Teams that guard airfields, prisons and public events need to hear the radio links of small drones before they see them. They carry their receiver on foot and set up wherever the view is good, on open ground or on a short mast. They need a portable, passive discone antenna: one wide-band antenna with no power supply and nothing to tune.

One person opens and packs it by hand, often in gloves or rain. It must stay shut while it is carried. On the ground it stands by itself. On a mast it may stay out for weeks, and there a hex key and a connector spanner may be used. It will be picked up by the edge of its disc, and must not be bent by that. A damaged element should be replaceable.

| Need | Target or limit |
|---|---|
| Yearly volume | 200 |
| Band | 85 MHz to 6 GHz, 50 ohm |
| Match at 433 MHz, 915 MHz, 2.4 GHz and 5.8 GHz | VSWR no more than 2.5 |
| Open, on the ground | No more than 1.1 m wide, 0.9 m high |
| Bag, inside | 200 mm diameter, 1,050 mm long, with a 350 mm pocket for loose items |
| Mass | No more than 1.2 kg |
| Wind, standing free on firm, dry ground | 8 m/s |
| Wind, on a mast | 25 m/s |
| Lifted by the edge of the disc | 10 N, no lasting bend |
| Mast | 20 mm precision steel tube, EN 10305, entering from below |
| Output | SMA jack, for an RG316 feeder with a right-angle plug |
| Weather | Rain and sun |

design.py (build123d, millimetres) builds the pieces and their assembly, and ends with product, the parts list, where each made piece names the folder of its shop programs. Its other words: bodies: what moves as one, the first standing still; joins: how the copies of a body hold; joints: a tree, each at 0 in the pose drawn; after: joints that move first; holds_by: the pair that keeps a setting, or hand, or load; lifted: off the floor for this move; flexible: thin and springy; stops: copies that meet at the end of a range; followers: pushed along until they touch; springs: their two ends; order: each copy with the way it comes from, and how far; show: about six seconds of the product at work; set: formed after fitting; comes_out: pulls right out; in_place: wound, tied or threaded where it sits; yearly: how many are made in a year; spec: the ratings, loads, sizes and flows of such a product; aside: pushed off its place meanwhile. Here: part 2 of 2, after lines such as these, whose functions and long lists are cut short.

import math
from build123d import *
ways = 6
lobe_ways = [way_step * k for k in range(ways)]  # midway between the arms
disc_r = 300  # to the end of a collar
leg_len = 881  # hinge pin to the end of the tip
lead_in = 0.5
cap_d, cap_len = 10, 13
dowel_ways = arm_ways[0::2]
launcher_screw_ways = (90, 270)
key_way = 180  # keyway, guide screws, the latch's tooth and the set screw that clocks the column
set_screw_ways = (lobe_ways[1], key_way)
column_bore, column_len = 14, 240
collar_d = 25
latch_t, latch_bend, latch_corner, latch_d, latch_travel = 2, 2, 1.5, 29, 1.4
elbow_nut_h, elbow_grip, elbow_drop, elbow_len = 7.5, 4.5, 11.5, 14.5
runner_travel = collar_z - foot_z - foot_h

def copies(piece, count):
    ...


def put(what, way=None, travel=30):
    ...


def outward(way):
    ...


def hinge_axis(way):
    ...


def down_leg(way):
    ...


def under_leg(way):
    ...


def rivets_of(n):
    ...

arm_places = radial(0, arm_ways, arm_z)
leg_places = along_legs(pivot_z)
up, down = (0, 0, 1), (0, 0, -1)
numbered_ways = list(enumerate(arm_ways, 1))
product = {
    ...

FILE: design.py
    # The antenna is passive and has no supply; filter and amplifier belong to the receiver. Contact faces are bare, with silicone grease.
    # Signal: arm tubes, knurls, arm plugs, disc hub, spring socket, probe, the lead's core, SMA jack, SMA elbow.
    # Earth: leg tubes, knurls, root eyes, earth fingers, crown, cone cap, the launcher's flange, the lead's screen.
    "order": [
        put("Runner collar-1"),
        put("Spreader-1", up),
        put("Latch spring-1", outward(0)),
        put("Latch-1", up),
        put("Circlip-1", up),
        put("Clamp screw-1", (0, -1, 0)),
        {"group": "cone", "steps": [
            put("Crown-1"),
            put("Column-1", down),
            *[put(name, outward(way)) for name, way in zip(copies("Set screw", 2), set_screw_ways)],
            {"group": "legs", "steps": [
                put("Pin retainer-1"),
                *[step for n, way in numbered_ways for step in (
                    {"group": f"leg {n}", "steps": [
                        put(f"Root eye-{n}"), put(f"Hinge bush-{n}", hinge_axis(way)), put(f"Leg tube-{n}", down_leg(way)),
                        put(f"Cross pin-{n}", hinge_axis(way)), put(f"Leg hook-{n}", under_leg(way)), put(rivets_of(n), under_leg(way)),
                        put(f"Leg tip-{n}", down_leg(way)), put(f"Hinge pin-{n}", hinge_axis(way))]},
                    put(f"@leg {n}", up))]]},
            put("@legs", down, column_len),
            put(copies("Retainer screw", ways), down),
            put(copies("Earth finger", ways), up),
            put(copies("Finger screw", ways), up)]},
        {**put("@cone", up, column_len), "aside": {"Latch-1": [-latch_travel, 0, 0]}},
        put("Guide screw-1", outward(key_way)),
        {"group": "head", "steps": [
            put("Cone cap-1"),
            put("Insulator-1", up),
            {"group": "disc", "steps": [put("Disc hub-1"), put("Feed contact-1", down)]},
            put("@disc", up),
            *[put(name, outward(way)) for name, way in zip(copies("Hub dowel", 2 * len(dowel_ways)), 2 * dowel_ways)],
            {"group": "lead", "steps": [put("Feed lead-1"), put("SMA jack-1", down)]},
            put("@lead", down, 50),
            put(copies("Launcher screw", len(launcher_screw_ways)), down, 40)]},
        put("@head", up, column_len + 30),
        *[put(name, outward(way)) for name, way in zip(copies("Side screw", ways), lobe_ways)],
        put("Foot-1", down),
        put("Guide screw-2", outward(key_way)),
        put("SMA nut-1", down, 70),
        put("Mast screw-1", (0, -1, 0)),
        put("Cover seal-1", up),
        put("Hub cover-1", up),
        put(copies("Cover screw", ways), up),
        *[step for n, way in numbered_ways for step in (
            {"group": f"arm {n}", "steps": [put(f"Arm plug-{n}"), put(f"Arm seal-{n}", outward(way + 180)), put(f"Arm tube-{n}", outward(way)),
                                            put(f"Arm collar-{n}", outward(way))]},
            put(f"@arm {n}", outward(way)))],
        {"put": ["SMA elbow-1"], "path": [[0, 0, -elbow_grip - lead_in], [-collar_d, 0, 0]]},
        {"put": ["Feeder tie-1"], "in_place": "tied"},
    ],
    "show": [
        {"move": {"clamp": 360}, "seconds": 0.5},
        *[step for place in (runner_travel, 0) for step in (
            {"move": {"latch": latch_travel}, "seconds": 0.3}, {"move": {"runner": place}, "seconds": 2}, {"move": {"latch": 0}, "seconds": 0.3})],
        {"move": {"clamp": 0}, "seconds": 0.5},
    ],
    "spec": {
        "size": [867.06, 999.5, 810.92],
        "grams": 885,
        "loads": [  # wind of 25 m/s across a leg and across an arm, with the foot on a mast
            {"on": "Leg tube-2", "newtons": 3.3, "way": [1, 0, 0], "at": (leg_places[1] * Pos(0, 0, leg_len / 2)).position},
            {"on": "Arm tube-2", "newtons": 1, "way": [1, 0, 0], "at": (arm_places[1] * Pos(0, 0, disc_r / 2)).position},
            {"on": "Arm collar-1", "newtons": 10, "way": up, "at": (arm_places[0] * Pos(0, 0, disc_r - cap_len / 2)).position},  # lifted by one arm
        ],
    },
}
